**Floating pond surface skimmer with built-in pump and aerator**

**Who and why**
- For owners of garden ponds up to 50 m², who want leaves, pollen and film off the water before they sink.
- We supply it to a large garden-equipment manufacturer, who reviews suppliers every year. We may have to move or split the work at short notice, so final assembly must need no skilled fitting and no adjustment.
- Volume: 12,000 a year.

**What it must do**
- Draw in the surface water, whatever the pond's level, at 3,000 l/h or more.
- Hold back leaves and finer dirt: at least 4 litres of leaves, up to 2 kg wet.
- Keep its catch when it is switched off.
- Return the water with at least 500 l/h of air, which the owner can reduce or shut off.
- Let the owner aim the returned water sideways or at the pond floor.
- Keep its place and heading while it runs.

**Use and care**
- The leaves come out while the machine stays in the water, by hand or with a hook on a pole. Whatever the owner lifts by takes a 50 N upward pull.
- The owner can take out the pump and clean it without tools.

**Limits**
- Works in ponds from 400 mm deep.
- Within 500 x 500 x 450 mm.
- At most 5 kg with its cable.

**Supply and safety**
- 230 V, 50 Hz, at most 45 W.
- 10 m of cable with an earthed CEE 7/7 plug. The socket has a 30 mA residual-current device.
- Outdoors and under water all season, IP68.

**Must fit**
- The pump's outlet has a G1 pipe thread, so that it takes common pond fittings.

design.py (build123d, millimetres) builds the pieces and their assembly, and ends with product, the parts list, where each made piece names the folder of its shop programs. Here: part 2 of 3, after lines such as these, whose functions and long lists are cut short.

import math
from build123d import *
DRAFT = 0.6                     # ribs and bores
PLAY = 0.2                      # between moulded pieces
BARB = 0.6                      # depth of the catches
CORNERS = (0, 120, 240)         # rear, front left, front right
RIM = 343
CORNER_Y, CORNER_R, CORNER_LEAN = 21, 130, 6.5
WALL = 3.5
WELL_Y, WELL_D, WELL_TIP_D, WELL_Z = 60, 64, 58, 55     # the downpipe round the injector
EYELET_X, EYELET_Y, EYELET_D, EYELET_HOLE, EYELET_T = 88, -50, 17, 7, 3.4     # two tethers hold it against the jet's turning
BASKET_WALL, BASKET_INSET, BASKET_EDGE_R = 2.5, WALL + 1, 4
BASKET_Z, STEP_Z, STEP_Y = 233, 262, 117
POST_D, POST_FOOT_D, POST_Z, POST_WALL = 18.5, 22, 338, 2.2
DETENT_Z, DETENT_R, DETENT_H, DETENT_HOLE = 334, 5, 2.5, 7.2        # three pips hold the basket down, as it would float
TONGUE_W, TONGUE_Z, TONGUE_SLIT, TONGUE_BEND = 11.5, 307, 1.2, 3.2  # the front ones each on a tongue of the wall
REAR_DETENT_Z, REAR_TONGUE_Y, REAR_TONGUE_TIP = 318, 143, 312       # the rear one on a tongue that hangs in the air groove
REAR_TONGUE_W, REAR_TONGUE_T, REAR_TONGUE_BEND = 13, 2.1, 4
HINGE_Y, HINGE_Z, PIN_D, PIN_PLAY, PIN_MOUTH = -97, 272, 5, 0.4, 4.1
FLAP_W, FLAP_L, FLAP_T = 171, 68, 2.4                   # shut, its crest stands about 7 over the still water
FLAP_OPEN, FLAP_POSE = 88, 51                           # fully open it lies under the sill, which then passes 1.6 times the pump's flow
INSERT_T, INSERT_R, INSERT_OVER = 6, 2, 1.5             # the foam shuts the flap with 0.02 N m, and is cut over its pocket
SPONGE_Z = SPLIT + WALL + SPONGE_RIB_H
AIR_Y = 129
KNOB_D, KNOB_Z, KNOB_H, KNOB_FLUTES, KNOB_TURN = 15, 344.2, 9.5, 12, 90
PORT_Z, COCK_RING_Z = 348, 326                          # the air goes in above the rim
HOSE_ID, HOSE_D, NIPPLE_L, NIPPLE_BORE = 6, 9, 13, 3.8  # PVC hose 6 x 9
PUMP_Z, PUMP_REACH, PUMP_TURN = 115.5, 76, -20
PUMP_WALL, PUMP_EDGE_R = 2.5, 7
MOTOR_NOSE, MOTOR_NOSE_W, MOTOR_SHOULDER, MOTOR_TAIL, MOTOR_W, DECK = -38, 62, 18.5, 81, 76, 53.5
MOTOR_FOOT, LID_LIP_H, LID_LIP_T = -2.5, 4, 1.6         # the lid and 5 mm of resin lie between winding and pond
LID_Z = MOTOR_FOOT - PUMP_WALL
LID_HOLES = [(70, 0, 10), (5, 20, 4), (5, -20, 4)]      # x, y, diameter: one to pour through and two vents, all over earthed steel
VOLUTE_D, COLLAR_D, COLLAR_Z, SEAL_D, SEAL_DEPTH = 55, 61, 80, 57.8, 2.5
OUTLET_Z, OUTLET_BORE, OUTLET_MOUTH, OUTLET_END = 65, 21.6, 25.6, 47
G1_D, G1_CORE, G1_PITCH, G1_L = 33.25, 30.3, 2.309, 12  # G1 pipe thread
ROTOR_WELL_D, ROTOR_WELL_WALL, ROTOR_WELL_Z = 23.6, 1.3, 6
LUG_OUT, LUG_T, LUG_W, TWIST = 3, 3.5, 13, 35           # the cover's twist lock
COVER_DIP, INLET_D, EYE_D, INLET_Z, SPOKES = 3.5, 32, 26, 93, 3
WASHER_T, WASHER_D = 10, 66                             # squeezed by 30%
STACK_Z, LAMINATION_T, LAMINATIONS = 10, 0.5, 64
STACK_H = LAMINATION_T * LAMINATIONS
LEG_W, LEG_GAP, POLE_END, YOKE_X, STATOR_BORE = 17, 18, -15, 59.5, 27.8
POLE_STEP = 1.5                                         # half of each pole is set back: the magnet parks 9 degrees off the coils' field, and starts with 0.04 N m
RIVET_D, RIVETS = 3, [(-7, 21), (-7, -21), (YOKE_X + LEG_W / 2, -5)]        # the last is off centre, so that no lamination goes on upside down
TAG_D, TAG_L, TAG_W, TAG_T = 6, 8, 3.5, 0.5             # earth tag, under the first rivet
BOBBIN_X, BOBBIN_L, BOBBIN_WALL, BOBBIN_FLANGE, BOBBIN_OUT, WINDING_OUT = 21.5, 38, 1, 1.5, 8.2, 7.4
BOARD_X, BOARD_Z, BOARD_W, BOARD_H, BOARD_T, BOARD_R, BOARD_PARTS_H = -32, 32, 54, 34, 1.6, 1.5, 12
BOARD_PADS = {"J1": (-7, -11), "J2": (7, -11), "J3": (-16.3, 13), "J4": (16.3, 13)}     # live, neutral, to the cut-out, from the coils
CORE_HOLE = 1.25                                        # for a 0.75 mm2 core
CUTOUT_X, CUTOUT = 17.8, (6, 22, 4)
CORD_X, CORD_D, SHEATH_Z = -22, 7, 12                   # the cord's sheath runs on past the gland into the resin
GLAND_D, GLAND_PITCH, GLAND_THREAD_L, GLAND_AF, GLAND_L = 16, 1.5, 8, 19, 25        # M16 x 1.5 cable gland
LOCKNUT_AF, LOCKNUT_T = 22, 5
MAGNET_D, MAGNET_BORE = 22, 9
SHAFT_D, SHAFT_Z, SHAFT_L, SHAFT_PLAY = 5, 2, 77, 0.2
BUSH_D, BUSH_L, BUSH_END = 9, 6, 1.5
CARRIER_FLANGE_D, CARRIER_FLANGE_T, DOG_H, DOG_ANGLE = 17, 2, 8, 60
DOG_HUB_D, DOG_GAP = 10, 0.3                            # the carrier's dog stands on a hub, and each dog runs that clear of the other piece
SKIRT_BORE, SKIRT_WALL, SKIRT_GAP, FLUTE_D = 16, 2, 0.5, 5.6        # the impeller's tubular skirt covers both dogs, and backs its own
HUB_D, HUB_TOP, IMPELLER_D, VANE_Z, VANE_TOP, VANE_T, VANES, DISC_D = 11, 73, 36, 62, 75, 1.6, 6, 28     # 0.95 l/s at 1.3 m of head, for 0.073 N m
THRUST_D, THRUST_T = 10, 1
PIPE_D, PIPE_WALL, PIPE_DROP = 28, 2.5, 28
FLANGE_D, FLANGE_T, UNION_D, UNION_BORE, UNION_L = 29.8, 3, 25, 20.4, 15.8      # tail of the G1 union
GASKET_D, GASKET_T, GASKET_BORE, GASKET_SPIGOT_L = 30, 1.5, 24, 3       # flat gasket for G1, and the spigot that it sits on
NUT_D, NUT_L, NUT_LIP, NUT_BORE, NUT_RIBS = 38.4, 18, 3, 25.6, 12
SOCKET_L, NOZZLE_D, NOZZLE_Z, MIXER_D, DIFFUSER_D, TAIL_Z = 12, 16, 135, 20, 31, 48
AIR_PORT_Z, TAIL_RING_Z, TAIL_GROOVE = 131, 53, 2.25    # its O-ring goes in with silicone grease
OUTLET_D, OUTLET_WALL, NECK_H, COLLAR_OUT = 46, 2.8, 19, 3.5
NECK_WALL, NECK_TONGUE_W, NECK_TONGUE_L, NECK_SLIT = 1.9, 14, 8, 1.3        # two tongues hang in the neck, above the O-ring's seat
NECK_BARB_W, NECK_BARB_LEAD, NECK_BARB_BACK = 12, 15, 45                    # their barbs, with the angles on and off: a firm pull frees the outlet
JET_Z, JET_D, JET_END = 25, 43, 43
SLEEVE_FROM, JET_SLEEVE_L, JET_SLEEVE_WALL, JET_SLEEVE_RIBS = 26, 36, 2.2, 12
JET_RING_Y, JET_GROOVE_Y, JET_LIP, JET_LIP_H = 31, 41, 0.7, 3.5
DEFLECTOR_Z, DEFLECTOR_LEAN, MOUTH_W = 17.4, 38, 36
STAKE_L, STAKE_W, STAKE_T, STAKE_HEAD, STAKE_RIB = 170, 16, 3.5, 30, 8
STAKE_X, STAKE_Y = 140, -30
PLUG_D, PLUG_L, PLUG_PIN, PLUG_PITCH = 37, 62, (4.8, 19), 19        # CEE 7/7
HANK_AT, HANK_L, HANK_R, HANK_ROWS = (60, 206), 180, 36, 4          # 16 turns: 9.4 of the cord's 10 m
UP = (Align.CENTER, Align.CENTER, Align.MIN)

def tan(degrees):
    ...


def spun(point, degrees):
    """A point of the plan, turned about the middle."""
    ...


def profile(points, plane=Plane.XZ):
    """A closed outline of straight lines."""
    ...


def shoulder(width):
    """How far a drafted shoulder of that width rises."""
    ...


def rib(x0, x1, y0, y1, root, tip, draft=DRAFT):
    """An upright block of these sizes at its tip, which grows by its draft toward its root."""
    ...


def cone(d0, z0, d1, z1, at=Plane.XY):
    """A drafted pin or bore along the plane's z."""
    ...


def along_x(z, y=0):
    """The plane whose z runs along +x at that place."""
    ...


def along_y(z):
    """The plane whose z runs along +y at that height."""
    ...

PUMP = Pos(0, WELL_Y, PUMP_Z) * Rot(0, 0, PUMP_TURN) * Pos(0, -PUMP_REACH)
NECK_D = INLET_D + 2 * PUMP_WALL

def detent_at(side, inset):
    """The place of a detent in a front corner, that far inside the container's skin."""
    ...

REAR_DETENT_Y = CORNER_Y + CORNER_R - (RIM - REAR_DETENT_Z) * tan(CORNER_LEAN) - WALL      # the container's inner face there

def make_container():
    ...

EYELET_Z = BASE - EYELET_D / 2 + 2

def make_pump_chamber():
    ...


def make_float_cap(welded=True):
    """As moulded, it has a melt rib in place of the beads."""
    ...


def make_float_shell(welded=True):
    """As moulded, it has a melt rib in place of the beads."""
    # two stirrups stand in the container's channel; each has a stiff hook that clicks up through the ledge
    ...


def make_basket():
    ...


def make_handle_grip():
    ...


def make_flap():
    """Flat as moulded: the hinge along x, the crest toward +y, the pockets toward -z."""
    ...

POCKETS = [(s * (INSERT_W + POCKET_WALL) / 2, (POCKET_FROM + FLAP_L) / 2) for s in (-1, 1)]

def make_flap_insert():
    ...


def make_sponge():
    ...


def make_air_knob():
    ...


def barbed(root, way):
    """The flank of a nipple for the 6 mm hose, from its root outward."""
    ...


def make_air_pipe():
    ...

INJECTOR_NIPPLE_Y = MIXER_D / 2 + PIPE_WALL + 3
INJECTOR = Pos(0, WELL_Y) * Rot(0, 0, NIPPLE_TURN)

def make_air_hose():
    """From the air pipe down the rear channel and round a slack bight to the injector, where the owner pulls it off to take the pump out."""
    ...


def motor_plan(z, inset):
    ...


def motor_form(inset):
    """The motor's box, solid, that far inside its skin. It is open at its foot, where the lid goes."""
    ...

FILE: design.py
def rotor_well(grow, top):
    """The wet well of the rotor, with the cup for the lower bush; grown by a wall, it is its dry side."""
    r, floor = ROTOR_WELL_D / 2 + grow, ROTOR_WELL_Z - grow
    cup = SHAFT_Z - BUSH_END - grow * BUSH_END / ROTOR_WELL_WALL
    with BuildPart() as well:
        revolve(profile([(0, cup), (BUSH_D / 2 - 0.1 + grow, cup), (BUSH_D / 2 + grow, floor), (r, floor), (r + (top - floor) * tan(DRAFT), top), (0, top)]), Axis.Z)
    return well.part


def motor_room():
    with BuildPart() as room:
        add(motor_form(PUMP_WALL))
        add(rotor_well(ROTOR_WELL_WALL, DECK), mode=Mode.SUBTRACT)
        for s in (-1, 1):
            # ribs that the stack lies against, and the guides of the board
            add(rib(-3, -1.4, s * (LEG_GAP / 2 + LEG_W - 7), s * MOTOR_NOSE_W / 2, DECK, STACK_Z + STACK_H), mode=Mode.SUBTRACT)
            add(rib(YOKE_X + 8, YOKE_X + 9.6, s * LEG_GAP, s * MOTOR_W / 2, DECK, STACK_Z + STACK_H), mode=Mode.SUBTRACT)
            for x in (BOARD_X - 1.9, BOARD_X + BOARD_T + 0.5):
                add(rib(x, x + 1.4, s * (BOARD_W / 2 - 1.2), s * MOTOR_NOSE_W / 2, DECK, BOARD_Z), mode=Mode.SUBTRACT)
    return room.part


PAD_W, PAD_Z, PAD_DRAFT = OUTLET_BORE + 2 * PUMP_WALL + 2.2, DECK + 0.1, 3


def outlet_bore():
    return cone(OUTLET_BORE, VOLUTE_D / 2 - 6, OUTLET_MOUTH, OUTLET_END, along_y(OUTLET_Z))


def make_motor_housing():
    with BuildPart() as housing:
        add(motor_form(0))
        add(cone(COLLAR_D + 0.6, DECK - 1, COLLAR_D, COLLAR_Z))
        # outlet with its G1 thread, and the pad under it
        neck = OUTLET_END - G1_L - 1
        with BuildPart(mode=Mode.PRIVATE) as spigot:
            revolve(profile([(0, 20), (OUTLET_BORE / 2 + PUMP_WALL, 20), (OUTLET_BORE / 2 + PUMP_WALL + 1, neck - 1), (G1_D / 2, neck), (G1_D / 2, OUTLET_END - 1), (G1_D / 2 - 1, OUTLET_END), (0, OUTLET_END)]), Axis.Z)
        add(along_y(OUTLET_Z) * spigot.part)
        face = MOTOR_NOSE_W / 2 + (DECK - MOTOR_FOOT) * tan(DRAFT) + 0.2
        pad = extrude(profile([(22, MOTOR_FOOT), (face, MOTOR_FOOT), (face + OUTLET_Z * tan(DRAFT), OUTLET_Z), (22, OUTLET_Z)], Plane.YZ), PAD_W, both=True, mode=Mode.PRIVATE)
        foot = PAD_W / 2 + (PAD_Z - MOTOR_FOOT) * tan(PAD_DRAFT)
        gable = profile([(-foot, MOTOR_FOOT), (foot, MOTOR_FOOT), (PAD_W / 2, PAD_Z), (0, PAD_Z + shoulder(PAD_W / 2)), (-PAD_W / 2, PAD_Z)])
        add(pad & extrude(gable, OUTLET_END, both=True, mode=Mode.PRIVATE))
        # lugs of the twist lock
        with BuildSketch(Plane.XY.offset(COLLAR_Z - LUG_T)):
            Circle(COLLAR_D / 2 + LUG_OUT)
            Rectangle(2 * COLLAR_D, LUG_W, mode=Mode.INTERSECT)
        extrude(amount=LUG_T - 0.5)
        add(motor_room(), mode=Mode.SUBTRACT)
        # impeller chamber, the O-ring's seat and the rotor's well
        revolve(profile([(0, DECK), (VOLUTE_D / 2 - 0.3, DECK), (VOLUTE_D / 2, COLLAR_Z - SEAL_DEPTH), (SEAL_D / 2, COLLAR_Z - SEAL_DEPTH), (SEAL_D / 2, COLLAR_Z - 0.4), (SEAL_D / 2 + 0.3, COLLAR_Z), (0, COLLAR_Z)]), Axis.Z, mode=Mode.SUBTRACT)
        add(rotor_well(0, DECK), mode=Mode.SUBTRACT)
        add(outlet_bore(), mode=Mode.SUBTRACT)
    return housing.part


def lid_lip(outer):
    """The lip that centres the lid and stands in the resin, from that far inside the housing's skin."""
    inner, top = PUMP_WALL + PLAY + LID_LIP_T, MOTOR_FOOT + LID_LIP_H
    with BuildPart() as lip:
        loft([motor_plan(MOTOR_FOOT, outer), motor_plan(top, outer + 0.4)], ruled=True)
        loft([motor_plan(MOTOR_FOOT, inner), motor_plan(top, inner - 0.15)], ruled=True, mode=Mode.SUBTRACT)
    return lip.part


def make_motor_lid():
    with BuildPart() as lid:
        loft([motor_plan(LID_Z, 0.1), motor_plan(MOTOR_FOOT, 0)], ruled=True)
        add(lid_lip(PUMP_WALL + PLAY))
        with Locations((CORD_X, 0)):
            Hole(GLAND_D / 2 + PLAY)
        for x, y, d in LID_HOLES:
            with Locations((x, y)):
                Hole(d / 2)
    return lid.part


TOP_BUSH_Z = SHAFT_Z + SHAFT_L + BUSH_END       # its closed end
EAR_R = COLLAR_D / 2 + LUG_OUT + 0.4
EAR_W = LUG_W + 2


def make_pump_cover():
    under, top, spigot = COLLAR_Z - COVER_DIP, COLLAR_Z + PUMP_WALL, VOLUTE_D / 2 - PLAY
    hook = COLLAR_Z - LUG_T - PLAY
    with BuildPart() as cover:
        revolve(profile([(EYE_D / 2 + 0.3, under), (spigot - 0.5, under), (spigot, under + 0.8), (spigot, COLLAR_Z), (COLLAR_D / 2 + 0.3, COLLAR_Z), (COLLAR_D / 2 + 0.3, top), (spigot - PUMP_WALL + 0.1, top),
                         (spigot - PUMP_WALL, under + PUMP_WALL), (NECK_D / 2 + 0.15, under + PUMP_WALL), (NECK_D / 2, INLET_Z - 1), (NECK_D / 2 - 0.7, INLET_Z), (INLET_D / 2 + 0.2, INLET_Z), (INLET_D / 2, under + PUMP_WALL + 0.5),
                         (EYE_D / 2 + 0.8, under + 2), (EYE_D / 2, under + 1)]), Axis.Z)
        # spider with the cup for the upper bush
        add(cone(BUSH_D + 3.6, under, BUSH_D + 3.4, TOP_BUSH_Z + 1.8))
        with PolarLocations(0, SPOKES, 90):
            add(rib(BUSH_D / 2, INLET_D / 2 + 1.2, -0.9, 0.9, under + 1, TOP_BUSH_Z + 1.8))
        add(cone(BUSH_D, under, BUSH_D - 0.2, TOP_BUSH_Z), mode=Mode.SUBTRACT)
        # two ears whose hooks turn under the housing's lugs, until a wall stops them
        with BuildPart(mode=Mode.PRIVATE) as ear:
            revolve(profile([(COLLAR_D / 2 + 0.5, hook), (COLLAR_D / 2 + 0.5, hook - 2.4), (EAR_R + 2.4, hook - 2.4), (EAR_R + 2.25, top), (EAR_R + 0.15, top), (EAR_R, hook)]), Axis.Z)
            add(rib(0, COLLAR_D, -EAR_W / 2 + 1, LUG_W / 2 + 0.1, hook - 3, top + 1, 0), mode=Mode.INTERSECT)
            stop = [(COLLAR_D / 2, hook - 2.4), (EAR_R + 3, hook - 2.4), (EAR_R + 3, top), (COLLAR_D / 2 - 3, top), (COLLAR_D / 2 - 3, COLLAR_Z), (COLLAR_D / 2 - 0.15, COLLAR_Z)]
            add(extrude(profile(stop), LUG_W, both=True, mode=Mode.PRIVATE) & rib(0, EAR_R + 1.4, LUG_W / 2 + 0.12, LUG_W / 2 + 2.3, hook - 2.4, top))
            add(rib(COLLAR_D / 2 - 3, EAR_R + 1.2, -EAR_W / 2 - 1.2, -EAR_W / 2 + 1, COLLAR_Z, top, 0))
        with PolarLocations(0, 2):
            add(ear.part)
    return cover.part


def make_suction_washer():
    with BuildPart() as washer:
        with BuildSketch():
            Circle(WASHER_D / 2)
            Circle(NECK_D / 2, mode=Mode.SUBTRACT)
        extrude(amount=WASHER_T)
    return washer.part


def core_plan():
    """Corners of the U-shaped lamination, with their radii."""
    out, back = LEG_GAP / 2 + LEG_W, YOKE_X + LEG_W
    half = [(YOKE_X, LEG_GAP / 2, 0.5), (POLE_END, LEG_GAP / 2, 0.5), (POLE_END, out, 2), (back, out, 4)]
    return half + [(x, -y, r) for x, y, r in half[::-1]]


def pole_plan():
    """Corners of the rotor's opening, with their radii: quarter circles that are wide and narrow in turn."""
    near, far = STATOR_BORE / 2, STATOR_BORE / 2 + POLE_STEP
    half = [(far, 0, 0), (far, far, far), (0, far, 0), (0, near, 0), (-near, near, near), (-near, 0, 0)]
    return half + [(-x, -y, r) for x, y, r in half]


def core_face():
    with BuildSketch() as plan:
        Polygon(*[c[:2] for c in core_plan()], align=None)
        for x, y, r in core_plan():
            fillet(plan.vertices().sort_by_distance((x, y, 0))[0], r)
        Circle(STATOR_BORE / 2, mode=Mode.SUBTRACT)
        # the stepped half of each pole
        with BuildSketch(mode=Mode.SUBTRACT):
            with PolarLocations(0, 2):
                Rectangle(STATOR_BORE, STATOR_BORE, align=Align.MIN)
            Circle(STATOR_BORE / 2 + POLE_STEP, mode=Mode.INTERSECT)
    return plan.sketch


def make_lamination():
    with BuildPart() as lamination:
        extrude(core_face(), LAMINATION_T, dir=(0, 0, 1))
        with Locations(*RIVETS):
            Hole(RIVET_D / 2 + 0.05)
    return lamination.part


def make_stack_rivet(grip=STACK_H):
    with BuildPart() as rivet:
        r = RIVET_D / 2
        revolve(profile([(0, 1.8), (1.6, 1.4), (2.6, 0), (r, 0), (r, -grip), (2.6, -grip), (1.6, -grip - 1.4), (0, -grip - 1.8)]), Axis.Z)
    return rivet.part


def make_earth_tag():
    with BuildPart() as tag:
        with BuildSketch():
            Circle(TAG_D / 2)
            Rectangle(TAG_L, TAG_W, align=(Align.MAX, Align.CENTER))
            Circle(RIVET_D / 2 + 0.1, mode=Mode.SUBTRACT)
        extrude(amount=TAG_T)
    return tag.part


def round_leg(out, x0, x1):
    """What lies within that distance of a leg of the stack, along x."""
    with BuildPart() as part:
        with BuildSketch(Plane.YZ.offset(x0)):
            RectangleRounded(LEG_W + 2 * out, STACK_H + 2 * out, min(out, 5))
        extrude(amount=x1 - x0)
    return part.part


def make_coil_former():
    with BuildPart() as former:
        add(round_leg(BOBBIN_OUT, 0, BOBBIN_L))
        add(make_coil(), mode=Mode.SUBTRACT)
        add(round_leg(BOBBIN_OUT + 1, BOBBIN_FLANGE, BOBBIN_L - BOBBIN_FLANGE) - round_leg(WINDING_OUT - 1, 0, BOBBIN_L), mode=Mode.SUBTRACT)
        add(round_leg(0.1, 0, BOBBIN_L), mode=Mode.SUBTRACT)
    return former.part


def make_coil():
    with BuildPart() as coil:
        add(round_leg(WINDING_OUT, BOBBIN_FLANGE, BOBBIN_L - BOBBIN_FLANGE))
        add(round_leg(0.1 + BOBBIN_WALL, 0, BOBBIN_L), mode=Mode.SUBTRACT)
    return coil.part


def make_thermal_cut_out():
    with BuildPart() as cut_out:
        Box(*CUTOUT, align=UP)
        fillet(cut_out.edges().filter_by(Axis.Y), 1)
    return cut_out.part


def make_connection_board():
    with BuildPart() as board:
        with BuildSketch():
            RectangleRounded(BOARD_W, BOARD_H, BOARD_R)
            with Locations(BOARD_PADS["J1"], BOARD_PADS["J2"]):
                Circle(CORE_HOLE / 2, mode=Mode.SUBTRACT)
        extrude(amount=BOARD_T)
    return board.part


def make_cord_gland():
    """Its cap nut squeezes a rubber ring onto the cord's sheath, which seals the cord and holds it against a pull. The thread points to -z."""
    with BuildPart() as gland:
        r, neck, cap = GLAND_D / 2, 7.6, 10.6
        revolve(profile([(0, -GLAND_THREAD_L), (r, -GLAND_THREAD_L), (r, 0), (neck, 0), (neck, 5.5), (cap, 5.5), (cap, GLAND_L - 6), (cap - 0.6, GLAND_L - 4.8), (neck, GLAND_L), (0, GLAND_L)]), Axis.Z)
        with BuildSketch():
            RegularPolygon(GLAND_AF / 2, 6, major_radius=False)
        extrude(amount=3.5)
        Hole(CORD_D / 2)
    return gland.part


def make_gland_locknut():
    with BuildPart() as nut:
        with BuildSketch():
            RegularPolygon(LOCKNUT_AF / 2, 6, major_radius=False, rotation=30)
            Circle(GLAND_D / 2, mode=Mode.SUBTRACT)
        extrude(amount=LOCKNUT_T)
    return nut.part


COILS = [Pos(BOBBIN_X, s * (LEG_GAP + LEG_W) / 2, STACK_Z + STACK_H / 2) for s in (-1, 1)]
BOARD = Plane((BOARD_X, 0, BOARD_Z), x_dir=(0, 1, 0), z_dir=(1, 0, 0)).location
CUT_OUT = Pos(CUTOUT_X, 0, STACK_Z + STACK_H)
EARTH_TAG = Pos(*RIVETS[0], STACK_Z + STACK_H)
STACK_RIVETS = [Pos(x, y, STACK_Z + STACK_H) for x, y in RIVETS[1:]]


def pad(name):
    y, z = BOARD_PADS[name]
    return BOARD_X + BOARD_T, y, BOARD_Z + z


# The wires in the motor: diameter, colour and way
OVER_STACK = STACK_Z + STACK_H + 3
WIRES = [
    *[(2.2, colour, [(CORD_X, s * 1.6, SHEATH_Z), (CORD_X - 0.6, s * 2.8, SHEATH_Z + 3.6), (CORD_X - 3.7, s * 5.4, SHEATH_Z + 7.5), pad(name)]) for colour, s, name in (("brown", -1, "J1"), ("blue", 1, "J2"))],
    (2.2, "yellow", [(CORD_X + 1.8, 0, SHEATH_Z), (CORD_X + 2, 3, 20), (-21, 13, 29), (-21, 20, 37), (-18, 21, 42.4), (RIVETS[0][0] - TAG_L + 2, RIVETS[0][1], STACK_Z + STACK_H + TAG_T + 1.1)]),
    (1.6, "red", [pad("J3"), (-16, -16.3, OVER_STACK), (0, -16.3, OVER_STACK), (9, -13.5, OVER_STACK - 0.5), (CUTOUT_X - CUTOUT[0] / 2, -9.5, OVER_STACK - 1)]),
    (1.6, "red", [(CUTOUT_X, -CUTOUT[1] / 2, OVER_STACK - 1), (CUTOUT_X, -15, OVER_STACK - 0.6), (CUTOUT_X + 1, -20, OVER_STACK), (BOBBIN_X, -24, OVER_STACK)]),
    (1.6, "black", [(YOKE_X, -9, OVER_STACK + 2), (YOKE_X + 5.5, -6, OVER_STACK + 2), (YOKE_X + 7.5, 0, OVER_STACK + 2), (YOKE_X + 5.5, 6, OVER_STACK + 2), (YOKE_X, 9, OVER_STACK + 2)]),
    (1.6, "black", [(BOBBIN_X, 16.3, OVER_STACK), (0, 16.3, OVER_STACK), (-16, 16.3, OVER_STACK), pad("J4")]),
]


def make_potting():
    with BuildPart() as potting:
        add(motor_room())
        split(bisect_by=Plane.XY.offset(MOTOR_FOOT))
        add(lid_lip(PUMP_WALL / 2), mode=Mode.SUBTRACT)
        with Locations((CORD_X, 0, MOTOR_FOOT)):
            add(make_gland_locknut(), mode=Mode.SUBTRACT)
            Cylinder(GLAND_D / 2, GLAND_THREAD_L - PUMP_WALL, align=UP, mode=Mode.SUBTRACT)
        for x, y, d in LID_HOLES:
            with Locations((x, y, LID_Z)):
                Cylinder(d / 2, PUMP_WALL, align=UP)
        extrude(core_face().moved(Pos(0, 0, STACK_Z)), STACK_H, dir=(0, 0, 1), mode=Mode.SUBTRACT)
        with Locations(*STACK_RIVETS):
            add(make_stack_rivet(), mode=Mode.SUBTRACT)
        with Locations(EARTH_TAG):
            add(make_earth_tag() + Pos(0, 0, TAG_T) * make_stack_rivet(STACK_H + TAG_T) + cone(RIVET_D + 1, 0, RIVET_D + 1, TAG_T), mode=Mode.SUBTRACT)
        with Locations(*COILS):
            add([round_leg(BOBBIN_OUT, 0, BOBBIN_FLANGE), round_leg(WINDING_OUT, 0, BOBBIN_L), round_leg(BOBBIN_OUT, BOBBIN_L - BOBBIN_FLANGE, BOBBIN_L)], mode=Mode.SUBTRACT)
        add(BOARD * make_connection_board(), mode=Mode.SUBTRACT)
        add(CUT_OUT * make_thermal_cut_out(), mode=Mode.SUBTRACT)
        with Locations((CORD_X, 0)):
            Cylinder(CORD_D / 2, SHEATH_Z + 2, align=UP, mode=Mode.SUBTRACT)
        add(BOARD * rib(-BOARD_W / 2 + 2.5, BOARD_W / 2 - 2.5, 1 - BOARD_H / 2, BOARD_H / 2 - 1, -2.6, BOARD_T + BOARD_PARTS_H, 0), mode=Mode.SUBTRACT)
        add(rib(BOARD_X + BOARD_T, CORD_X + 5, -8, 8, SHEATH_Z, BOARD_Z, 0), mode=Mode.SUBTRACT)
    return potting.part


def make_magnet():
    with BuildPart() as magnet:
        Cylinder(MAGNET_D / 2, STACK_H, align=UP)
        Hole(MAGNET_BORE / 2)
        # a notch in each end keys it to its carrier
        with Locations((0, 0, 0), (0, 0, STACK_H)):
            Box(CARRIER_FLANGE_D - 3, 3, 3, mode=Mode.SUBTRACT)
    return magnet.part


DOG_Z = STACK_Z + STACK_H + CARRIER_FLANGE_T
DOG_TOP = DOG_Z + DOG_H
HUB_FOOT, SKIRT_FOOT = DOG_TOP + PLAY, DOG_Z + SKIRT_GAP


def dog(section, way, start):
    """A sector of that section, which narrows upward (1) or downward (-1): the drafted flanks of the two dogs meet flat."""
    half = DOG_ANGLE / 2
    with BuildPart() as tooth:
        for z in (DOG_Z, VANE_Z):
            with BuildSketch(Plane.XY.offset(z)):
                apex = way * (z - DOG_Z) * tan(DRAFT) / math.sin(math.radians(half))
                Polygon((apex, 0), (apex + SKIRT_BORE, -SKIRT_BORE * tan(half)), (apex + SKIRT_BORE, SKIRT_BORE * tan(half)), align=None)
        loft(ruled=True)
        revolve(profile(section), Axis.Z, mode=Mode.INTERSECT)
    return tooth.part.rotate(Axis.Z, start + half)


def shaft_bore(z0, z1):
    """A water-lubricated bearing on the fixed shaft."""
    r = (SHAFT_D + SHAFT_PLAY) / 2
    with BuildPart() as bore:
        revolve(profile([(0, z0), (r + 0.4, z0), (r, z0 + 0.4), (r, z1 - 0.4), (r + 0.4, z1), (0, z1)]), Axis.Z)
    return bore.part


def make_rotor_carrier():
    foot, hub, tip, grow = STACK_Z - CARRIER_FLANGE_T, DOG_HUB_D / 2, SKIRT_BORE / 2 - DOG_GAP, DOG_H * tan(DRAFT)
    with BuildPart() as carrier:
        with Locations((0, 0, foot)):
            Cylinder(CARRIER_FLANGE_D / 2, DOG_Z - foot, align=UP)
        add(Pos(0, 0, STACK_Z) * make_magnet(), mode=Mode.SUBTRACT)
        add(cone(DOG_HUB_D, DOG_Z, DOG_HUB_D - 2 * grow, DOG_TOP))
        add(dog([(hub - 1, DOG_Z), (tip, DOG_Z), (tip - grow, DOG_TOP), (hub - 1, DOG_TOP)], 1, 0))
        add(shaft_bore(foot, DOG_TOP), mode=Mode.SUBTRACT)
    return carrier.part


def make_impeller():
    hub, bore, skirt, grow = DOG_HUB_D / 2, SKIRT_BORE / 2, SKIRT_BORE / 2 + SKIRT_WALL, (VANE_Z - SKIRT_FOOT) * tan(DRAFT)
    with BuildPart() as impeller:
        revolve(profile([(0, HUB_FOOT), (hub, HUB_FOOT), (hub + grow, VANE_Z), (bore - grow, VANE_Z), (bore, SKIRT_FOOT), (skirt, SKIRT_FOOT), (skirt + grow, VANE_Z),
                         (DISC_D / 2, VANE_Z), (DISC_D / 2, VANE_Z + 2), (HUB_D / 2 + 0.2, VANE_Z + 2), (HUB_D / 2, HUB_TOP), (0, HUB_TOP)]), Axis.Z)
        # straight vanes, as the motor starts either way; they are cut down at the eye
        with BuildPart(mode=Mode.PRIVATE) as vane:
            add(rib(HUB_D / 2 - 1, IMPELLER_D / 2 - 0.2, -VANE_T / 2, VANE_T / 2, VANE_Z, VANE_TOP))
            extrude(profile([(0, VANE_TOP - 8), (HUB_D / 2 + 2, VANE_TOP - 8), (EYE_D / 2 - 1, VANE_TOP), (0, VANE_TOP)]), VANE_T, both=True, mode=Mode.SUBTRACT)
        with PolarLocations(0, VANES):
            add(vane.part)
        # its dog runs up inside the skirt, and joins the hub above the carrier's; a flute behind it keeps the wall even
        tip = hub + DOG_GAP
        add(dog([(tip, SKIRT_FOOT), (bore + 1, SKIRT_FOOT), (bore + 1, VANE_Z), (hub - 1, VANE_Z), (hub - 1, HUB_FOOT), (tip - DOG_H * tan(DRAFT), HUB_FOOT)], -1, DOG_ANGLE))
        with Locations(spun((skirt, 0), 1.5 * DOG_ANGLE)):
            add(cone(FLUTE_D, SKIRT_FOOT, FLUTE_D - 2 * grow, VANE_Z), mode=Mode.SUBTRACT)
        add(shaft_bore(HUB_FOOT, HUB_TOP), mode=Mode.SUBTRACT)
    return impeller.part


def make_shaft():
    with BuildPart() as shaft:
        Cylinder(SHAFT_D / 2, SHAFT_L, align=UP)
        chamfer(shaft.edges().filter_by(GeomType.CIRCLE), 0.4)
    return shaft.part


def make_shaft_bush():
    with BuildPart() as bush:
        Cylinder(BUSH_D / 2, BUSH_L, align=UP)
        with Locations((0, 0, BUSH_END)):
            Cylinder(SHAFT_D / 2 - 0.1, BUSH_L, align=UP, mode=Mode.SUBTRACT)
    return bush.part


def make_thrust_washer():
    with BuildPart() as washer:
        Cylinder(THRUST_D / 2, THRUST_T, align=UP)
        Hole(SHAFT_D / 2 + 0.15)
    return washer.part


def make_o_ring(bore, cord):
    with BuildPart() as ring:
        Torus((bore + cord) / 2, cord / 2)
    return ring.part


# ---------------------------------------------------------------- outflow

FLANGE_Y = OUTLET_END + GASKET_T * 0.8 - PUMP_REACH      # from the bend of the pipe
BEND_Z = PUMP_Z + OUTLET_Z
PIPE_MOUTH_Y = FLANGE_Y + FLANGE_T + NUT_LIP + 0.5       # the socket for the union's tail begins behind the nut
PIPE_SOCKET_D = UNION_D + 4.6


def bend(r, tail_r):
    """The upright leg of the outflow pipe, domed over the bend."""
    with BuildPart() as leg:
        with BuildSketch(Plane.XZ):
            with BuildLine():
                Polyline((0, r), (0, -PIPE_DROP), (tail_r, -PIPE_DROP), (r, 0))
                RadiusArc((r, 0), (0, r), -r)
            make_face()
        revolve(axis=Axis.Z)
    return leg.part


def pipe_bores():
    """Of the upright and of the level leg."""
    r = PIPE_D / 2 - PIPE_WALL
    socket, seat = UNION_D / 2 + 0.05, FLANGE_Y + UNION_L
    with BuildPart() as level:
        revolve(profile([(0, PIPE_MOUTH_Y), (socket + 0.6, PIPE_MOUTH_Y), (socket + 0.1, PIPE_MOUTH_Y + 0.6), (socket, seat), (r - 0.5, seat), (r - 0.7, 0), (0, 0)]), Axis.Z)
    return bend(r - 0.1, r + 0.2), along_y(0) * level.part


def make_outflow_pipe():
    r, socket, seat = PIPE_D / 2, PIPE_SOCKET_D / 2, FLANGE_Y + UNION_L
    with BuildPart() as pipe:
        add(bend(r, r))
        chamfer(pipe.faces().sort_by(Axis.Z)[0].edges(), 0.5)
        with BuildPart(mode=Mode.PRIVATE) as arm:
            revolve(profile([(0, 0), (r - 0.5, 0), (r - 0.5, seat + 3), (socket, seat + 1), (socket, PIPE_MOUTH_Y), (0, PIPE_MOUTH_Y)]), Axis.Z)
        add(along_y(0) * arm.part)
        for bore in pipe_bores():
            add(bore, mode=Mode.SUBTRACT)
    return pipe.part


def make_union_tail():
    """The nut goes on over its plain end, before that is cemented into the outflow pipe. z = 0 is the sealing face."""
    r, bore = UNION_D / 2, UNION_BORE / 2
    with BuildPart() as tail:
        revolve(profile([(bore + 0.5, -GASKET_SPIGOT_L), (GASKET_BORE / 2 - 0.1, -GASKET_SPIGOT_L), (GASKET_BORE / 2, 0), (FLANGE_D / 2, 0), (FLANGE_D / 2 - 0.05, FLANGE_T),
                         (r + 0.12, FLANGE_T), (r, UNION_L - 0.5), (r - 0.5, UNION_L), (bore, UNION_L)]), Axis.Z)
    return tail.part


def make_pipe_gasket():
    with BuildPart() as gasket:
        with BuildSketch():
            Circle(GASKET_D / 2)
            Circle(GASKET_BORE / 2, mode=Mode.SUBTRACT)
        extrude(amount=GASKET_T)
    return gasket.part


def make_injector_nut():
    """G1 union nut. z = 0 is the face of its shoulder, which bears on the tail's flange."""
    lip, seat, mouth = NUT_BORE / 2, G1_CORE / 2, NUT_LIP - NUT_L
    with BuildPart() as nut:
        add(cone(NUT_D + 0.4, mouth, NUT_D, NUT_LIP))
        with PolarLocations(0, NUT_RIBS):
            add(rib(NUT_D / 2 - 1, NUT_D / 2 + 1.2, -1, 1, mouth, NUT_LIP))
        revolve(profile([(0, mouth), (G1_D / 2 + 0.7, mouth), (G1_D / 2 - mouth * tan(DRAFT), mouth + 0.6), (G1_D / 2, -2), (seat, -1), (seat - 0.05, 0),
                         (lip + 0.3, 0), (lip, 0.5), (lip + 0.05, NUT_LIP), (0, NUT_LIP)]), Axis.Z, mode=Mode.SUBTRACT)
    return nut.part


SOCKET_Z = BEND_Z - PIPE_DROP
NECK_BORE = OUTLET_D - 2 * OUTLET_WALL


def injector_bore():
    """Socket, nozzle, and after a sudden step the mixing tube, which widens."""
    socket = PIPE_D / 2 + 0.05
    with BuildPart() as bore:
        revolve(profile([(0, SOCKET_Z + SOCKET_L), (socket + 0.7, SOCKET_Z + SOCKET_L), (socket + 0.12, SOCKET_Z + SOCKET_L - 0.7), (socket, SOCKET_Z), (PIPE_D / 2 - PIPE_WALL + 0.2, SOCKET_Z), (NOZZLE_D / 2, NOZZLE_Z + 2),
                         (NOZZLE_D / 2, NOZZLE_Z), (MIXER_D / 2, NOZZLE_Z), (DIFFUSER_D / 2, TAIL_Z), (0, TAIL_Z)]), Axis.Z)
    return bore.part


def air_port():
    return cone(NIPPLE_BORE - 0.5, MIXER_D / 2 - 2, NIPPLE_BORE, INJECTOR_NIPPLE_Y + NIPPLE_L, along_y(AIR_PORT_Z))


def make_venturi_injector():
    land, groove, top = NECK_BORE / 2 - 0.4, NECK_BORE / 2 - TAIL_GROOVE, PIPE_D / 2 + PIPE_WALL
    with BuildPart() as injector:
        revolve(profile([(0, SOCKET_Z + SOCKET_L), (top, SOCKET_Z + SOCKET_L), (top, SOCKET_Z - 1.5), (PIPE_D / 2, SOCKET_Z - 3), (MIXER_D / 2 + PIPE_WALL - 0.5, NOZZLE_Z + 3), (MIXER_D / 2 + PIPE_WALL, NOZZLE_Z - 2),
                         (groove - 0.5, TAIL_RING_Z + 4.5), (land, TAIL_RING_Z + 3.7), (land, TAIL_RING_Z + 1.8), (groove, TAIL_RING_Z + 1.6), (groove, TAIL_RING_Z - 1.6), (land, TAIL_RING_Z - 1.8),
                         (land, TAIL_RING_Z - 3.2), (groove, TAIL_Z), (0, TAIL_Z)]), Axis.Z)
        with BuildPart(mode=Mode.PRIVATE) as nipple:
            revolve(profile([(0, MIXER_D / 2), (HOSE_D / 2 - 0.5, MIXER_D / 2), (HOSE_D / 2 - 0.5, INJECTOR_NIPPLE_Y - 0.2), *barbed(INJECTOR_NIPPLE_Y, 1), (0, INJECTOR_NIPPLE_Y + NIPPLE_L)]), Axis.Z)
        add(along_y(AIR_PORT_Z) * nipple.part)
        add(injector_bore(), mode=Mode.SUBTRACT)
        add(air_port(), mode=Mode.SUBTRACT)
    return injector.part


OUTLET_FOOT = JET_Z - OUTLET_D / 2


def outlet_riser_bore():
    """It widens above the O-ring's seat, which leads the ring in and gives the tongues room."""
    top, wide, seat = WELL_Z + NECK_H, OUTLET_D / 2 - NECK_WALL, NECK_BORE / 2 - 0.1
    with BuildPart() as bore:
        revolve(profile([(0, top), (wide + 0.7, top), (wide + NECK_H * tan(DRAFT), top - 1), (wide, WELL_Z + 1.8), (seat, WELL_Z),
                         (seat - (WELL_Z - OUTLET_FOOT) * tan(DRAFT), OUTLET_FOOT + OUTLET_WALL), (0, OUTLET_FOOT + OUTLET_WALL - shoulder(NECK_BORE / 2))]), Axis.Z)
    return bore.part


def neck_slit(tip):
    """The U-shaped slit round the tongue on the +x side, whose free end is at that height."""
    half, r = NECK_TONGUE_W / 2, OUTLET_D / 2
    with BuildPart() as slit:
        add(rib(-half - NECK_SLIT, half + NECK_SLIT, -NECK_SLIT, 0, r + 2, r - 5, 1))
        with GridLocations(NECK_TONGUE_W + NECK_SLIT, 0, 2, 1):
            add(rib(-NECK_SLIT / 2, NECK_SLIT / 2, -NECK_SLIT, NECK_TONGUE_L, r + 2, r - 5, 1))
    return along_x(tip) * slit.part


def jet_bore():
    return cone(JET_D - 2 * OUTLET_WALL - 1.3, 0, JET_D - 2 * OUTLET_WALL, JET_END, along_y(JET_Z))


def make_outlet():
    r, under, over, top = OUTLET_D / 2, WELL_Z - PLAY, WELL_Z + WALL - 0.1, WELL_Z + NECK_H
    with BuildPart() as outlet:
        # its neck clicks into the downpipe's floor and turns there
        revolve(profile([(0, OUTLET_FOOT - shoulder(r)), (r - 3, OUTLET_FOOT - shoulder(3)), (r - 0.9, OUTLET_FOOT + 0.8), (r, OUTLET_FOOT + 3), (r, under - 3), (r + COLLAR_OUT, under - 2.5), (r + COLLAR_OUT, under - shoulder(COLLAR_OUT)), (r, under),
                         (r, top - 1.5), (r - 0.6, top), (0, top)]), Axis.Z)
        # a barb at the free end of each tongue
        out = PLAY + BARB
        crest = over + out / tan(NECK_BARB_BACK)
        barb = [(r - 1, over), (r, over), (r + out, crest), (r + out, crest + 0.6), (r, crest + 0.6 + out / tan(NECK_BARB_LEAD))]
        add(revolve(profile(barb), Axis.Z, mode=Mode.PRIVATE) & rib(-OUTLET_D, OUTLET_D, -NECK_BARB_W / 2, NECK_BARB_W / 2, WELL_Z, top, 0))
        with PolarLocations(0, 2):
            add(neck_slit(over - 0.4), mode=Mode.SUBTRACT)
        with BuildPart(mode=Mode.PRIVATE) as jet:
            j, neck = JET_D / 2, JET_D / 2 - JET_LIP - PLAY
            revolve(profile([(0, 0), (j, 0), (j, SLEEVE_FROM - 2.5), (j + 1.5, SLEEVE_FROM - 2.2), (j + 1.5, SLEEVE_FROM - PLAY), (j, SLEEVE_FROM - PLAY + shoulder(1.5)), (j, JET_RING_Y - 1.2), (j - 0.9, JET_RING_Y - 1.1), (j - 0.9, JET_RING_Y + 1.1),
                             (j, JET_RING_Y + 1.2), (j, JET_GROOVE_Y - JET_LIP_H - 1), (neck, JET_GROOVE_Y - JET_LIP_H), (neck, JET_GROOVE_Y), (j, JET_GROOVE_Y + shoulder(j - neck)), (j, JET_GROOVE_Y + 0.7), (neck, JET_END), (0, JET_END)]), Axis.Z)
        add(along_y(JET_Z) * jet.part)
        add(outlet_riser_bore(), mode=Mode.SUBTRACT)
        add(jet_bore(), mode=Mode.SUBTRACT)
    return outlet.part


SLEEVE_BORE = JET_D + 2 * PLAY

MOUTH_Z = JET_GROOVE_Y - SLEEVE_FROM - 0.1


def jet_sleeve_bore(grow=0):
    return cone(SLEEVE_BORE + grow + 2 * MOUTH_Z * tan(DRAFT), 0, SLEEVE_BORE + grow - 2 * (JET_SLEEVE_L - MOUTH_Z) * tan(DRAFT), JET_SLEEVE_L)


def over_deflector(lift):
    """All of the sleeve's -x half that lies more than that lift beyond the deflector's wet face."""
    def face(x):
        return x, DEFLECTOR_Z + lift + (x + SLEEVE_BORE / 2) * tan(DEFLECTOR_LEAN)

    with BuildPart() as room:
        extrude(profile([face(-JET_Z), face(0), (0, 2 * JET_SLEEVE_L), (-JET_Z, 2 * JET_SLEEVE_L)]), JET_Z, both=True)
    return room.part


def sleeve_mouth():
    """The opening in the sleeve's side, which the deflected jet leaves by."""
    return rib(JET_D / 4 - 0.7, JET_D, -MOUTH_W / 2, MOUTH_W / 2, JET_SLEEVE_L + 1, MOUTH_Z, 3)


def make_jet_sleeve():
    """Its deflector turns the jet by 52 degrees: at the pond's floor to stir up the sediment, or sideways for a current."""
    wall = 2 * JET_SLEEVE_WALL
    with BuildPart() as pocket:
        add(cone(SLEEVE_BORE - 0.9, MOUTH_Z, SLEEVE_BORE - 0.4, JET_SLEEVE_L))
        add(over_deflector(JET_SLEEVE_WALL), mode=Mode.INTERSECT)
    with BuildPart() as room:
        add(jet_sleeve_bore())
        add(over_deflector(0), mode=Mode.SUBTRACT)
        # a lip along the mouth's edge clicks into the nozzle's groove
        r = JET_D / 2 - JET_LIP
        lip = revolve(profile([(JET_Z, MOUTH_Z - JET_LIP_H), (r + 1.2, MOUTH_Z - JET_LIP_H), (r, MOUTH_Z - 0.7), (r, MOUTH_Z), (JET_Z, MOUTH_Z)]), Axis.Z, mode=Mode.PRIVATE)
        add(lip & rib(0, JET_D, 0.5 - MOUTH_W / 2, MOUTH_W / 2 - 0.5, 0, MOUTH_Z, 0), mode=Mode.SUBTRACT)
    with BuildPart() as sleeve:
        add(jet_sleeve_bore(wall))
        with PolarLocations(0, JET_SLEEVE_RIBS):
            add(rib(SLEEVE_BORE / 2 + 1, JET_Z - JET_SLEEVE_L * tan(DRAFT), -0.8, 0.8, 0, JET_SLEEVE_L))
        for hollow in (room.part, pocket.part, sleeve_mouth()):
            add(hollow, mode=Mode.SUBTRACT)
    return sleeve.part


# ---------------------------------------------------------------- stake, plug and spare cord

def make_ground_stake():
    with BuildPart() as stake:
        with BuildSketch() as blade:
            Polygon((0, -STAKE_W / 2), (STAKE_L - 45, -STAKE_W / 2), (STAKE_L, -1), (STAKE_L, 1), (STAKE_L - 45, STAKE_W / 2), (0, STAKE_W / 2), align=None)
            RectangleRounded(STAKE_HEAD - 8, STAKE_HEAD, 5)
            Circle(EYELET_HOLE / 2, mode=Mode.SUBTRACT)
        extrude(amount=STAKE_T, taper=1)
        with BuildPart(mode=Mode.PRIVATE) as spine:
            add(rib(EYELET_HOLE, STAKE_L - 10, -1, 1, 1, STAKE_T + STAKE_RIB, 1))
            extrude(profile([(STAKE_L - 55, STAKE_T + STAKE_RIB), (STAKE_L - 9, STAKE_T - 0.5), (STAKE_L, STAKE_T + STAKE_RIB)]), 5, both=True, mode=Mode.SUBTRACT)
        add(spine.part)
    return stake.part


def make_mains_plug():
    """The cord enters at z = 0, and the pins point up."""
    r = PLUG_D / 2
    with BuildPart() as plug:
        revolve(profile([(0, 0), (5, 0), (7, 20), (r - 3, 32), (r - 2, PLUG_L - 21), (r + 3, PLUG_L - 21), (r + 3, PLUG_L - 18), (r, PLUG_L - 18), (r, PLUG_L), (0, PLUG_L)]), Axis.Z)
        with Locations((-PLUG_PITCH / 2, 0, PLUG_L), (PLUG_PITCH / 2, 0, PLUG_L)):
            Cylinder(PLUG_PIN[0] / 2, PLUG_PIN[1], align=UP)
        fillet(plug.edges().group_by(Axis.Z)[-1], 1.8)
    return plug.part


def make_cord_hank():
    pitch = CORD_D - 0.1
    with BuildSketch(Plane.YZ) as turns:
        with Locations((HANK_R, (CORD_D + (HANK_ROWS - 1) * pitch) / 2)):
            Rectangle((HANK_ROWS - 1) * pitch, (HANK_ROWS - 1) * pitch)
            with GridLocations(pitch, pitch, HANK_ROWS, HANK_ROWS):
                Circle(CORD_D / 2)
    with BuildPart() as half:
        extrude(turns.sketch, HANK_L / 2, both=True)
        revolve(turns.sketch.moved(Pos(-HANK_L / 2, 0)), Axis((-HANK_L / 2, 0, 0), (0, 0, 1)), 180)
    with BuildPart() as hank:
        with PolarLocations(0, 2):
            add(half.part)
    return hank.part


# ---------------------------------------------------------------- places

FLAP = Pos(0, HINGE_Y, HINGE_Z) * Rot(90 - FLAP_POSE, 0, 0)
PIPE = PUMP * Pos(0, PUMP_REACH, OUTLET_Z)
UNION = PIPE * along_y(0).location
KNOB = Pos(0, AIR_Y) * Rot(0, 0, KNOB_TURN / 2)
OUTLET = Pos(0, WELL_Y)
JET = OUTLET * along_y(JET_Z).location
STAKES = [Pos(s * STAKE_X, STAKE_Y) * Rot(0, 0, 90) for s in (-1, 1)]
HANK = Pos(*HANK_AT)
PLUG = HANK * Pos(-20, 0, PLUG_D / 2 + 3) * Rot(0, 90, 0)


def at(place, *point):
    return [round(v, 2) for v in (place * Pos(*point)).position]


def way(place, *direction):
    return [round(v, 4) for v in (place * Pos(*direction)).position - place.position]


def lead(d, colour, points):
    """A wire in the motor, through points of the pump."""
    ahead = [Vector(points[min(k + 1, len(points) - 1)]) - Vector(points[max(k - 1, 0)]) for k in range(len(points))]
    return {"d": d, "finish": f"{colour} plastic", "through": [["hull", at(PUMP, *p), way(PUMP, *a.normalized())] for p, a in zip(points, ahead)]}


def tongue(name, side):
    """The sprung tongue of the basket's wall that carries a pip."""
    x, y, _ = detent_at(side, WALL)
    half = (TONGUE_W + TONGUE_SLIT) / 2
    root = detent_at(side, BASKET_INSET + BASKET_WALL / 2 + (DETENT_Z - TONGUE_Z) * tan(CORNER_LEAN))
    return {"name": name, "of": "Basket-1", "box": [[x - TONGUE_W, y - half, TONGUE_Z + 0.5], [x + TONGUE_W, y + half, RIM + 1]],
            "at": [*root[:2], TONGUE_Z], "axis": [*spun((1, 0), -side * 120), 0], "range": [0, TONGUE_BEND]}


def tether(side, stake):
    x = side * EYELET_X
    return {"d": 3, "finish": "dark green cloth", "through": [["hull", [x, EYELET_Y, EYELET_Z], [0, -1, 0]], ["hull", [x + side * 12, EYELET_Y - 18, EYELET_Z - 18], [side * 0.5, 0, -0.86]],
                                                              ["hull", [side * (STAKE_X - 6), STAKE_Y - 8, 30], [side * 0.4, 0.4, -0.8]], ["hull", at(stake, 0, 0, STAKE_T), [0, 0, -1]]]}


def moulded(folder, material="PP", finish="black plastic", **more):
    return {"folder": folder, "material": material, "finish": finish, **more}


if __name__ == "__main__":
    float_shell, float_cap, flap_insert = make_float_shell(), make_float_cap(), make_flap_insert()
    lamination, stack_rivet, coil_former, coil = make_lamination(), make_stack_rivet(), make_coil_former(), make_coil()
    shaft_bush, thrust_washer, ground_stake = make_shaft_bush(), make_thrust_washer(), make_ground_stake()
    assembly = Compound(children=[
        Location() * make_container(),  # Container-1
        Location() * make_pump_chamber(),  # Pump chamber-1
        *[Rot(0, 0, a) * float_shell for a in CORNERS],  # Float shell
        *[Rot(0, 0, a) * float_cap for a in CORNERS],  # Float cap
        Location() * make_basket(),  # Basket-1
        Pos(0, 0, POST_Z) * make_handle_grip(),  # Handle grip-1
        FLAP * make_flap(),  # Flap-1
        *[FLAP * Pos(x, y, -FLAP_T / 2 - INSERT_T) * flap_insert for x, y in POCKETS],  # Flap insert
        Pos(0, 0, SPONGE_Z) * make_sponge(),  # Filter sponge-1
        Pos(0, AIR_Y) * make_air_pipe(),  # Air pipe-1
        KNOB * make_air_knob(),  # Air knob-1
        Pos(0, AIR_Y, COCK_RING_Z) * make_o_ring(7, 1.5),  # Knob O-ring-1
        Location() * make_air_hose(),  # Air hose-1
        PUMP * make_motor_housing(),  # Motor housing-1
        *[PUMP * Pos(0, 0, STACK_Z + k * LAMINATION_T) * lamination for k in range(LAMINATIONS)],  # Stator lamination
        *[PUMP * place * stack_rivet for place in STACK_RIVETS],  # Stack rivet
        PUMP * EARTH_TAG * make_earth_tag(),  # Earth tag-1
        PUMP * EARTH_TAG * Pos(0, 0, TAG_T) * make_stack_rivet(STACK_H + TAG_T),  # Earth rivet-1
        *[PUMP * place * coil_former for place in COILS],  # Coil former
        *[PUMP * place * coil for place in COILS],  # Stator coil
        PUMP * CUT_OUT * make_thermal_cut_out(),  # Thermal cut-out-1
        PUMP * BOARD * make_connection_board(),  # Connection board-1
        PUMP * make_motor_lid(),  # Motor lid-1
        PUMP * Pos(CORD_X, 0, LID_Z) * Rot(180, 0, 0) * make_cord_gland(),  # Cord gland-1
        PUMP * Pos(CORD_X, 0, MOTOR_FOOT) * make_gland_locknut(),  # Gland locknut-1
        PUMP * make_potting(),  # Potting-1
        PUMP * Pos(0, 0, SHAFT_Z) * make_shaft(),  # Rotor shaft-1
        PUMP * Pos(0, 0, SHAFT_Z - BUSH_END) * shaft_bush,  # Shaft bush-1
        PUMP * Pos(0, 0, TOP_BUSH_Z) * Rot(180, 0, 0) * shaft_bush,  # Shaft bush-2
        PUMP * Pos(0, 0, STACK_Z) * make_magnet(),  # Rotor magnet-1
        PUMP * make_rotor_carrier(),  # Rotor carrier-1
        PUMP * make_impeller(),  # Impeller-1
        *[PUMP * Pos(0, 0, z) * thrust_washer for z in (TOP_BUSH_Z - BUSH_L - THRUST_T, SHAFT_Z - BUSH_END + BUSH_L)],  # Thrust washer
        PUMP * Pos(0, 0, COLLAR_Z - SEAL_DEPTH / 2) * make_o_ring(54, 2),  # Cover O-ring-1
        PUMP * make_pump_cover(),  # Pump cover-1
        PUMP * Pos(0, 0, COLLAR_Z + PUMP_WALL) * make_suction_washer(),  # Suction washer-1
        UNION * Pos(0, 0, FLANGE_Y - GASKET_T) * make_pipe_gasket(),  # Pipe gasket-1
        UNION * Pos(0, 0, FLANGE_Y) * make_union_tail(),  # Union tail-1
        PIPE * make_outflow_pipe(),  # Outflow pipe-1
        UNION * Pos(0, 0, FLANGE_Y + FLANGE_T) * make_injector_nut(),  # Injector nut-1
        INJECTOR * make_venturi_injector(),  # Venturi injector-1
        OUTLET * Pos(0, 0, TAIL_RING_Z) * make_o_ring(36, 2.5),  # Outlet O-ring-1
        OUTLET * make_outlet(),  # Outlet-1
        JET * Pos(0, 0, JET_RING_Y) * make_o_ring(41, 1.5),  # Sleeve O-ring-1
        JET * Pos(0, 0, SLEEVE_FROM) * Rot(0, 0, 90) * make_jet_sleeve(),  # Jet sleeve-1
        HANK * make_cord_hank(),  # Cord hank-1
        PLUG * make_mains_plug(),  # Mains plug-1
        *[place * ground_stake for place in STAKES],  # Ground stake
    ])

    ABOVE, BELOW = [0, 0, 1], [0, 0, -1]
    laminations = [f"Stator lamination-{k + 1}" for k in range(LAMINATIONS)]
    wound = "wound stator coil for a 230 V 50 Hz 45 W synchronous pump motor, 1100 turns of 0.375 copper on a 17 x 32 former with two tags"
    bent = {"right tongue": TONGUE_BEND, "left tongue": TONGUE_BEND, "rear tongue": REAR_TONGUE_BEND}
    at_rest = dict.fromkeys(bent, 0)
    g1 = {"d": G1_D, "pitch": G1_PITCH}

    product = {
        "name": "floating pond surface skimmer with built-in pump and aerator",
        "yearly": 12000,
        "pieces": {
            "Container": moulded("container"),
            "Pump chamber": moulded("pump_chamber"),
            "Float shell": moulded("float_shell", set=True),       # the hot plate turns its melt rib into the beads
            "Float cap": moulded("float_cap", set=True),
            "Basket": moulded("basket"),
            "Handle grip": moulded("handle_grip", finish="#1668a8 plastic"),
            "Flap": moulded("flap"),
            "Flap insert": {"folder": "flap_insert", "material": "foam", "finish": "dark grey foam"},       # closed-cell PE
            "Filter sponge": {"folder": "filter_sponge", "material": "foam", "finish": "#2c3550 foam"},     # open-cell PU, 15 pores an inch
            "Air pipe": moulded("air_pipe"),
            "Air knob": moulded("air_knob", finish="#8cc4ee plastic"),
            "Knob O-ring": {"bought": "ORING 7x1.5", "material": "rubber EPDM"},
            "Air hose": {"bought": "soft PVC air hose 6 x 9", "material": "soft PVC", "finish": "clear", "grams": 12, "flexible": True, "tube": HOSE_D},
            "Motor housing": moulded("motor_housing", "PBT-GF30 V0", threads=[{"male": True, **g1, "from": [0, OUTLET_END, OUTLET_Z], "to": [0, OUTLET_END - G1_L, OUTLET_Z]}]),
            "Stator lamination": {"folder": "stator_lamination", "material": "electrical steel M400-50A", "finish": "steel"},      # sealed in the potting
            "Stack rivet": {"bought": "RIVET 3x32"},
            "Earth tag": {"bought": "solder tag, 3.2 hole, 0.5 tinned brass", "material": "brass C260", "finish": "tin", "grams": 0.2},
            "Earth rivet": {"bought": "RIVET 3x32.5"},
            "Coil former": {"bought": wound, "material": "PBT-GF30 V0", "finish": "white plastic", "grams": 10},
            "Stator coil": {"bought": wound, "material": "copper", "finish": "copper", "grams": 150},
            "Thermal cut-out": {"bought": "thermal cut-out 250 V 2 A 110 C, self-resetting", "material": "PBT-GF30 V0", "finish": "white plastic", "grams": 2},
            "Connection board": {"folder": "connection_board", "material": "FR4", "finish": "green"},
            "Motor lid": moulded("motor_lid", "PBT-GF30 V0"),
            "Cord gland": {"bought": "GLAND M16", "material": "PA6", "finish": "black plastic"},        # IP68, with strain relief to EN 62444
            "Gland locknut": {"bought": "cable gland locknut M16 x 1.5, 22 across flats", "material": "PA6", "finish": "black plastic", "grams": 1.3,
                              "threads": [{"male": False, "d": GLAND_D, "pitch": GLAND_PITCH, "from": [0, 0, 0], "to": [0, 0, LOCKNUT_T]}]},
            "Potting": {"bought": "two-part epoxy potting resin, poured", "material": "epoxy resin", "finish": "clear", "grams": 216},
            "Rotor shaft": {"bought": "ground alumina pump shaft 5 x 77", "material": "alumina ceramic", "finish": "white ceramic", "grams": 6},
            "Shaft bush": {"bought": "rubber shaft bush 5 x 9 x 6", "material": "rubber EPDM", "finish": "black rubber", "grams": 0.4},
            "Rotor magnet": {"bought": "two-pole ferrite Y30H rotor magnet 22 x 9 x 32 of the synchronous pump motor, 3000 rpm", "material": "ferrite", "finish": "dark grey", "grams": 49},
            "Rotor carrier": moulded("rotor_carrier", "acetal (POM)", "white plastic"),
            "Impeller": moulded("impeller", "acetal (POM)", "white plastic"),
            "Thrust washer": {"bought": "plastic thrust washer 5.3 x 10 x 1", "material": "PTFE", "finish": "white plastic", "grams": 0.1},
            "Cover O-ring": {"bought": "ORING 54x2", "material": "rubber EPDM"},
            "Pump cover": moulded("pump_cover", "PP-GF30"),
            "Suction washer": {"folder": "suction_washer", "material": "foam", "finish": "black foam"},     # cellular EPDM
            "Pipe gasket": {"folder": "pipe_gasket", "material": "rubber EPDM", "finish": "black rubber"},
            "Union tail": moulded("union_tail", "ABS"),
            "Outflow pipe": moulded("outflow_pipe", "ABS"),
            "Injector nut": moulded("injector_nut", threads=[{"male": False, **g1, "from": [0, 0, NUT_LIP - NUT_L], "to": [0, 0, -2]}]),
            "Venturi injector": moulded("venturi_injector", "ABS"),
            "Outlet O-ring": {"bought": "ORING 36x2.5", "material": "rubber EPDM"},
            "Outlet": moulded("outlet"),
            "Sleeve O-ring": {"bought": "ORING 41x1.5", "material": "rubber EPDM"},
            "Jet sleeve": moulded("jet_sleeve"),
            "Cord hank": {"bought": "rubber cord H05RN-F 3G0.75, 68 g a metre, 9.4 m of it coiled", "material": "rubber", "finish": "black rubber", "grams": 640},
            "Mains plug": {"bought": "earthed mains plug CEE 7/7 IP44 250 V 16 A, moulded on the cord", "material": "rubber", "finish": "black rubber", "grams": 70},
            "Ground stake": moulded("ground_stake"),
        },
        "bodies": {
            "hull": ["Container-1"],
            "rotor": ["Rotor carrier-1", "Rotor magnet-1"],
            "impeller": ["Impeller-1"],
            "basket": ["Basket-1", "Handle grip-1"],
            "flap": ["Flap-1", "Flap insert-1", "Flap insert-2"],
            "knob": ["Air knob-1", "Knob O-ring-1"],
            "outlet": ["Outlet-1", "Sleeve O-ring-1"],
            "sleeve": ["Jet sleeve-1"],
        },
        "joins": [
            ["Pump chamber-1", "Container-1", "snap"],
            *[[f"Float cap-{k}", f"Float shell-{k}", "weld"] for k in (1, 2, 3)],      # hot plate, whose nests locate the halves; each float is leak tested
            *[[f"Float shell-{k}", "Container-1", "snap"] for k in (1, 2, 3)],
            ["Handle grip-1", "Basket-1", "snap"],
            *[[f"Flap insert-{k}", "Flap-1", "press"] for k in (1, 2)],
            ["Filter sponge-1", "Container-1", "press"],        # only wedged in, and lifted out by hand
            ["Air pipe-1", "Container-1", "snap"],
            ["Air hose-1", "Air pipe-1", "press"],
            ["Air hose-1", "Venturi injector-1", "press"],
            *[["Potting-1", name, "glue"] for name in ("Motor housing-1", "Connection board-1", "Thermal cut-out-1", "Motor lid-1", "Stator coil-1", "Stator coil-2", "Stator lamination-1")],
            ["Rotor carrier-1", "Rotor magnet-1", "overmould"],
            ["Shaft bush-1", "Rotor shaft-1", "press"],
            ["Shaft bush-2", "Pump cover-1", "press"],
            *[[name, "Outflow pipe-1", "glue"] for name in ("Union tail-1", "Venturi injector-1")],     # solvent cement
            ["Basket-1", "Container-1", "snap"],        # a detent, which lets go when the grip is pulled
            ["Flap-1", "Basket-1", "snap"],
            ["Air knob-1", "Air pipe-1", "snap"],
            ["Outlet-1", "Pump chamber-1", "snap"],
            ["Jet sleeve-1", "Outlet-1", "snap"],
        ],
        "joints": [
            {"name": "rotor", "type": "hinge", "on": "hull", "moves": "rotor", "at": at(PUMP, 0, 0, STACK_Z + STACK_H / 2), "axis": ABOVE},
            {"name": "impeller play", "type": "hinge", "on": "rotor", "moves": "impeller", "at": at(PUMP, 0, 0, VANE_Z), "axis": ABOVE, "range": [0, 360 - 2 * DOG_ANGLE], "holds_by": "load"},
            {"name": "basket lift", "type": "slide", "on": "hull", "moves": "basket", "at": [0, 0, RIM], "axis": ABOVE, "range": [0, 150], "comes_out": True, "holds_by": "hand", "after": bent},
            # the stream presses the flap open, and its foam lifts it shut; only out of the water does it fall to a stop
            {"name": "flap", "type": "hinge", "on": "basket", "moves": "flap", "at": [0, HINGE_Y, HINGE_Z], "axis": [-1, 0, 0], "range": [-FLAP_POSE, FLAP_OPEN - FLAP_POSE], "holds_by": "load", "posed": True},
            {"name": "air knob", "type": "hinge", "on": "hull", "moves": "knob", "at": [0, AIR_Y, PORT_Z], "axis": ABOVE, "range": [-KNOB_TURN, 0], "holds_by": ["Knob O-ring-1", "Air pipe-1"]},
            {"name": "outlet aim", "type": "hinge", "on": "hull", "moves": "outlet", "at": [0, WELL_Y, WELL_Z], "axis": ABOVE, "holds_by": ["Outlet O-ring-1", "Outlet-1"]},
            {"name": "sediment jet", "type": "hinge", "on": "outlet", "moves": "sleeve", "at": at(JET, 0, 0, JET_RING_Y), "axis": [0, 1, 0], "holds_by": ["Sleeve O-ring-1", "Jet sleeve-1"]},
        ],
        # the pips' ramps bend the tongues, at a pull of about 9 N
        "limbs": [tongue("right tongue", 1), tongue("left tongue", -1),
                  {"name": "rear tongue", "of": "Basket-1", "box": [[-REAR_TONGUE_W / 2 - 1, REAR_TONGUE_Y - REAR_TONGUE_T - 1, REAR_TONGUE_TIP - 1], [REAR_TONGUE_W / 2 + 1, REAR_DETENT_Y + DETENT_H, RIM - BASKET_WALL - 0.5]],
                   "at": [0, REAR_TONGUE_Y - REAR_TONGUE_T / 2, RIM - BASKET_WALL], "axis": [-1, 0, 0], "range": [0, REAR_TONGUE_BEND]}],
        "stops": [
            {"joint": "impeller play", "at": 0, "between": ["Impeller-1", "Rotor carrier-1"]},
            {"joint": "impeller play", "at": 360 - 2 * DOG_ANGLE, "between": ["Impeller-1", "Rotor carrier-1"]},
            {"joint": "basket lift", "at": 0, "between": ["Basket-1", "Container-1"]},
            {"joint": "flap", "at": -FLAP_POSE, "between": ["Flap-1", "Basket-1"]},
            {"joint": "flap", "at": FLAP_OPEN - FLAP_POSE, "between": ["Flap-1", "Basket-1"]},
            {"joint": "air knob", "at": 0, "between": ["Air knob-1", "Air pipe-1"]},
            {"joint": "air knob", "at": -KNOB_TURN, "between": ["Air knob-1", "Air pipe-1"]},
        ],
        "drives": [{"joint": "rotor", "by": [laminations[LAMINATIONS // 2], "Rotor magnet-1"], "rated": 0.08, "peak": 0.12, "speed": 18000, "brake": False}],
        "tools": [{"on": "Basket-1", "at": [0, -30, BASKET_Z + BASKET_WALL], "payload_kg": 2}],
        "balances": True,
        "stands": False,
        # Supply: 230 V 50 Hz, 0.4 A, from the plug; pulling it is the only stop. No driver, brake, encoder or sensor.
        # Live: plug, brown core, fuse on the board, thermal cut-out, both coils in series, board, blue core. Earth: green-yellow core to the tag on the stack.
        "cables": [
            {"d": CORD_D, "finish": "black rubber", "through": [["hull", at(PUMP, CORD_X, 0, SHEATH_Z), BELOW], ["hull", at(PUMP, CORD_X, 0, LID_Z - GLAND_L - 4), BELOW], ["hull", [-68, -14, 38], [-0.6, -0.1, -0.8]],
                                                                ["hull", [-100, 26, 18], [0, 1, 0]], ["hull", [-112, 168, 27], [0, 1, 0.1]],
                                                                *[["hull", at(HANK, side * 2 * CORD_D - HANK_L / 2 - HANK_R, 0, (HANK_ROWS + 0.45) * CORD_D), [1, 0, 0]] for side in (-1, 1)],
                                                                ["hull", at(PLUG, 0, 0, 0), way(PLUG, 0, 0, 1)]]},
            *[lead(*wire) for wire in WIRES],
            *[tether(side, stake) for side, stake in zip((-1, 1), STAKES)],
        ],
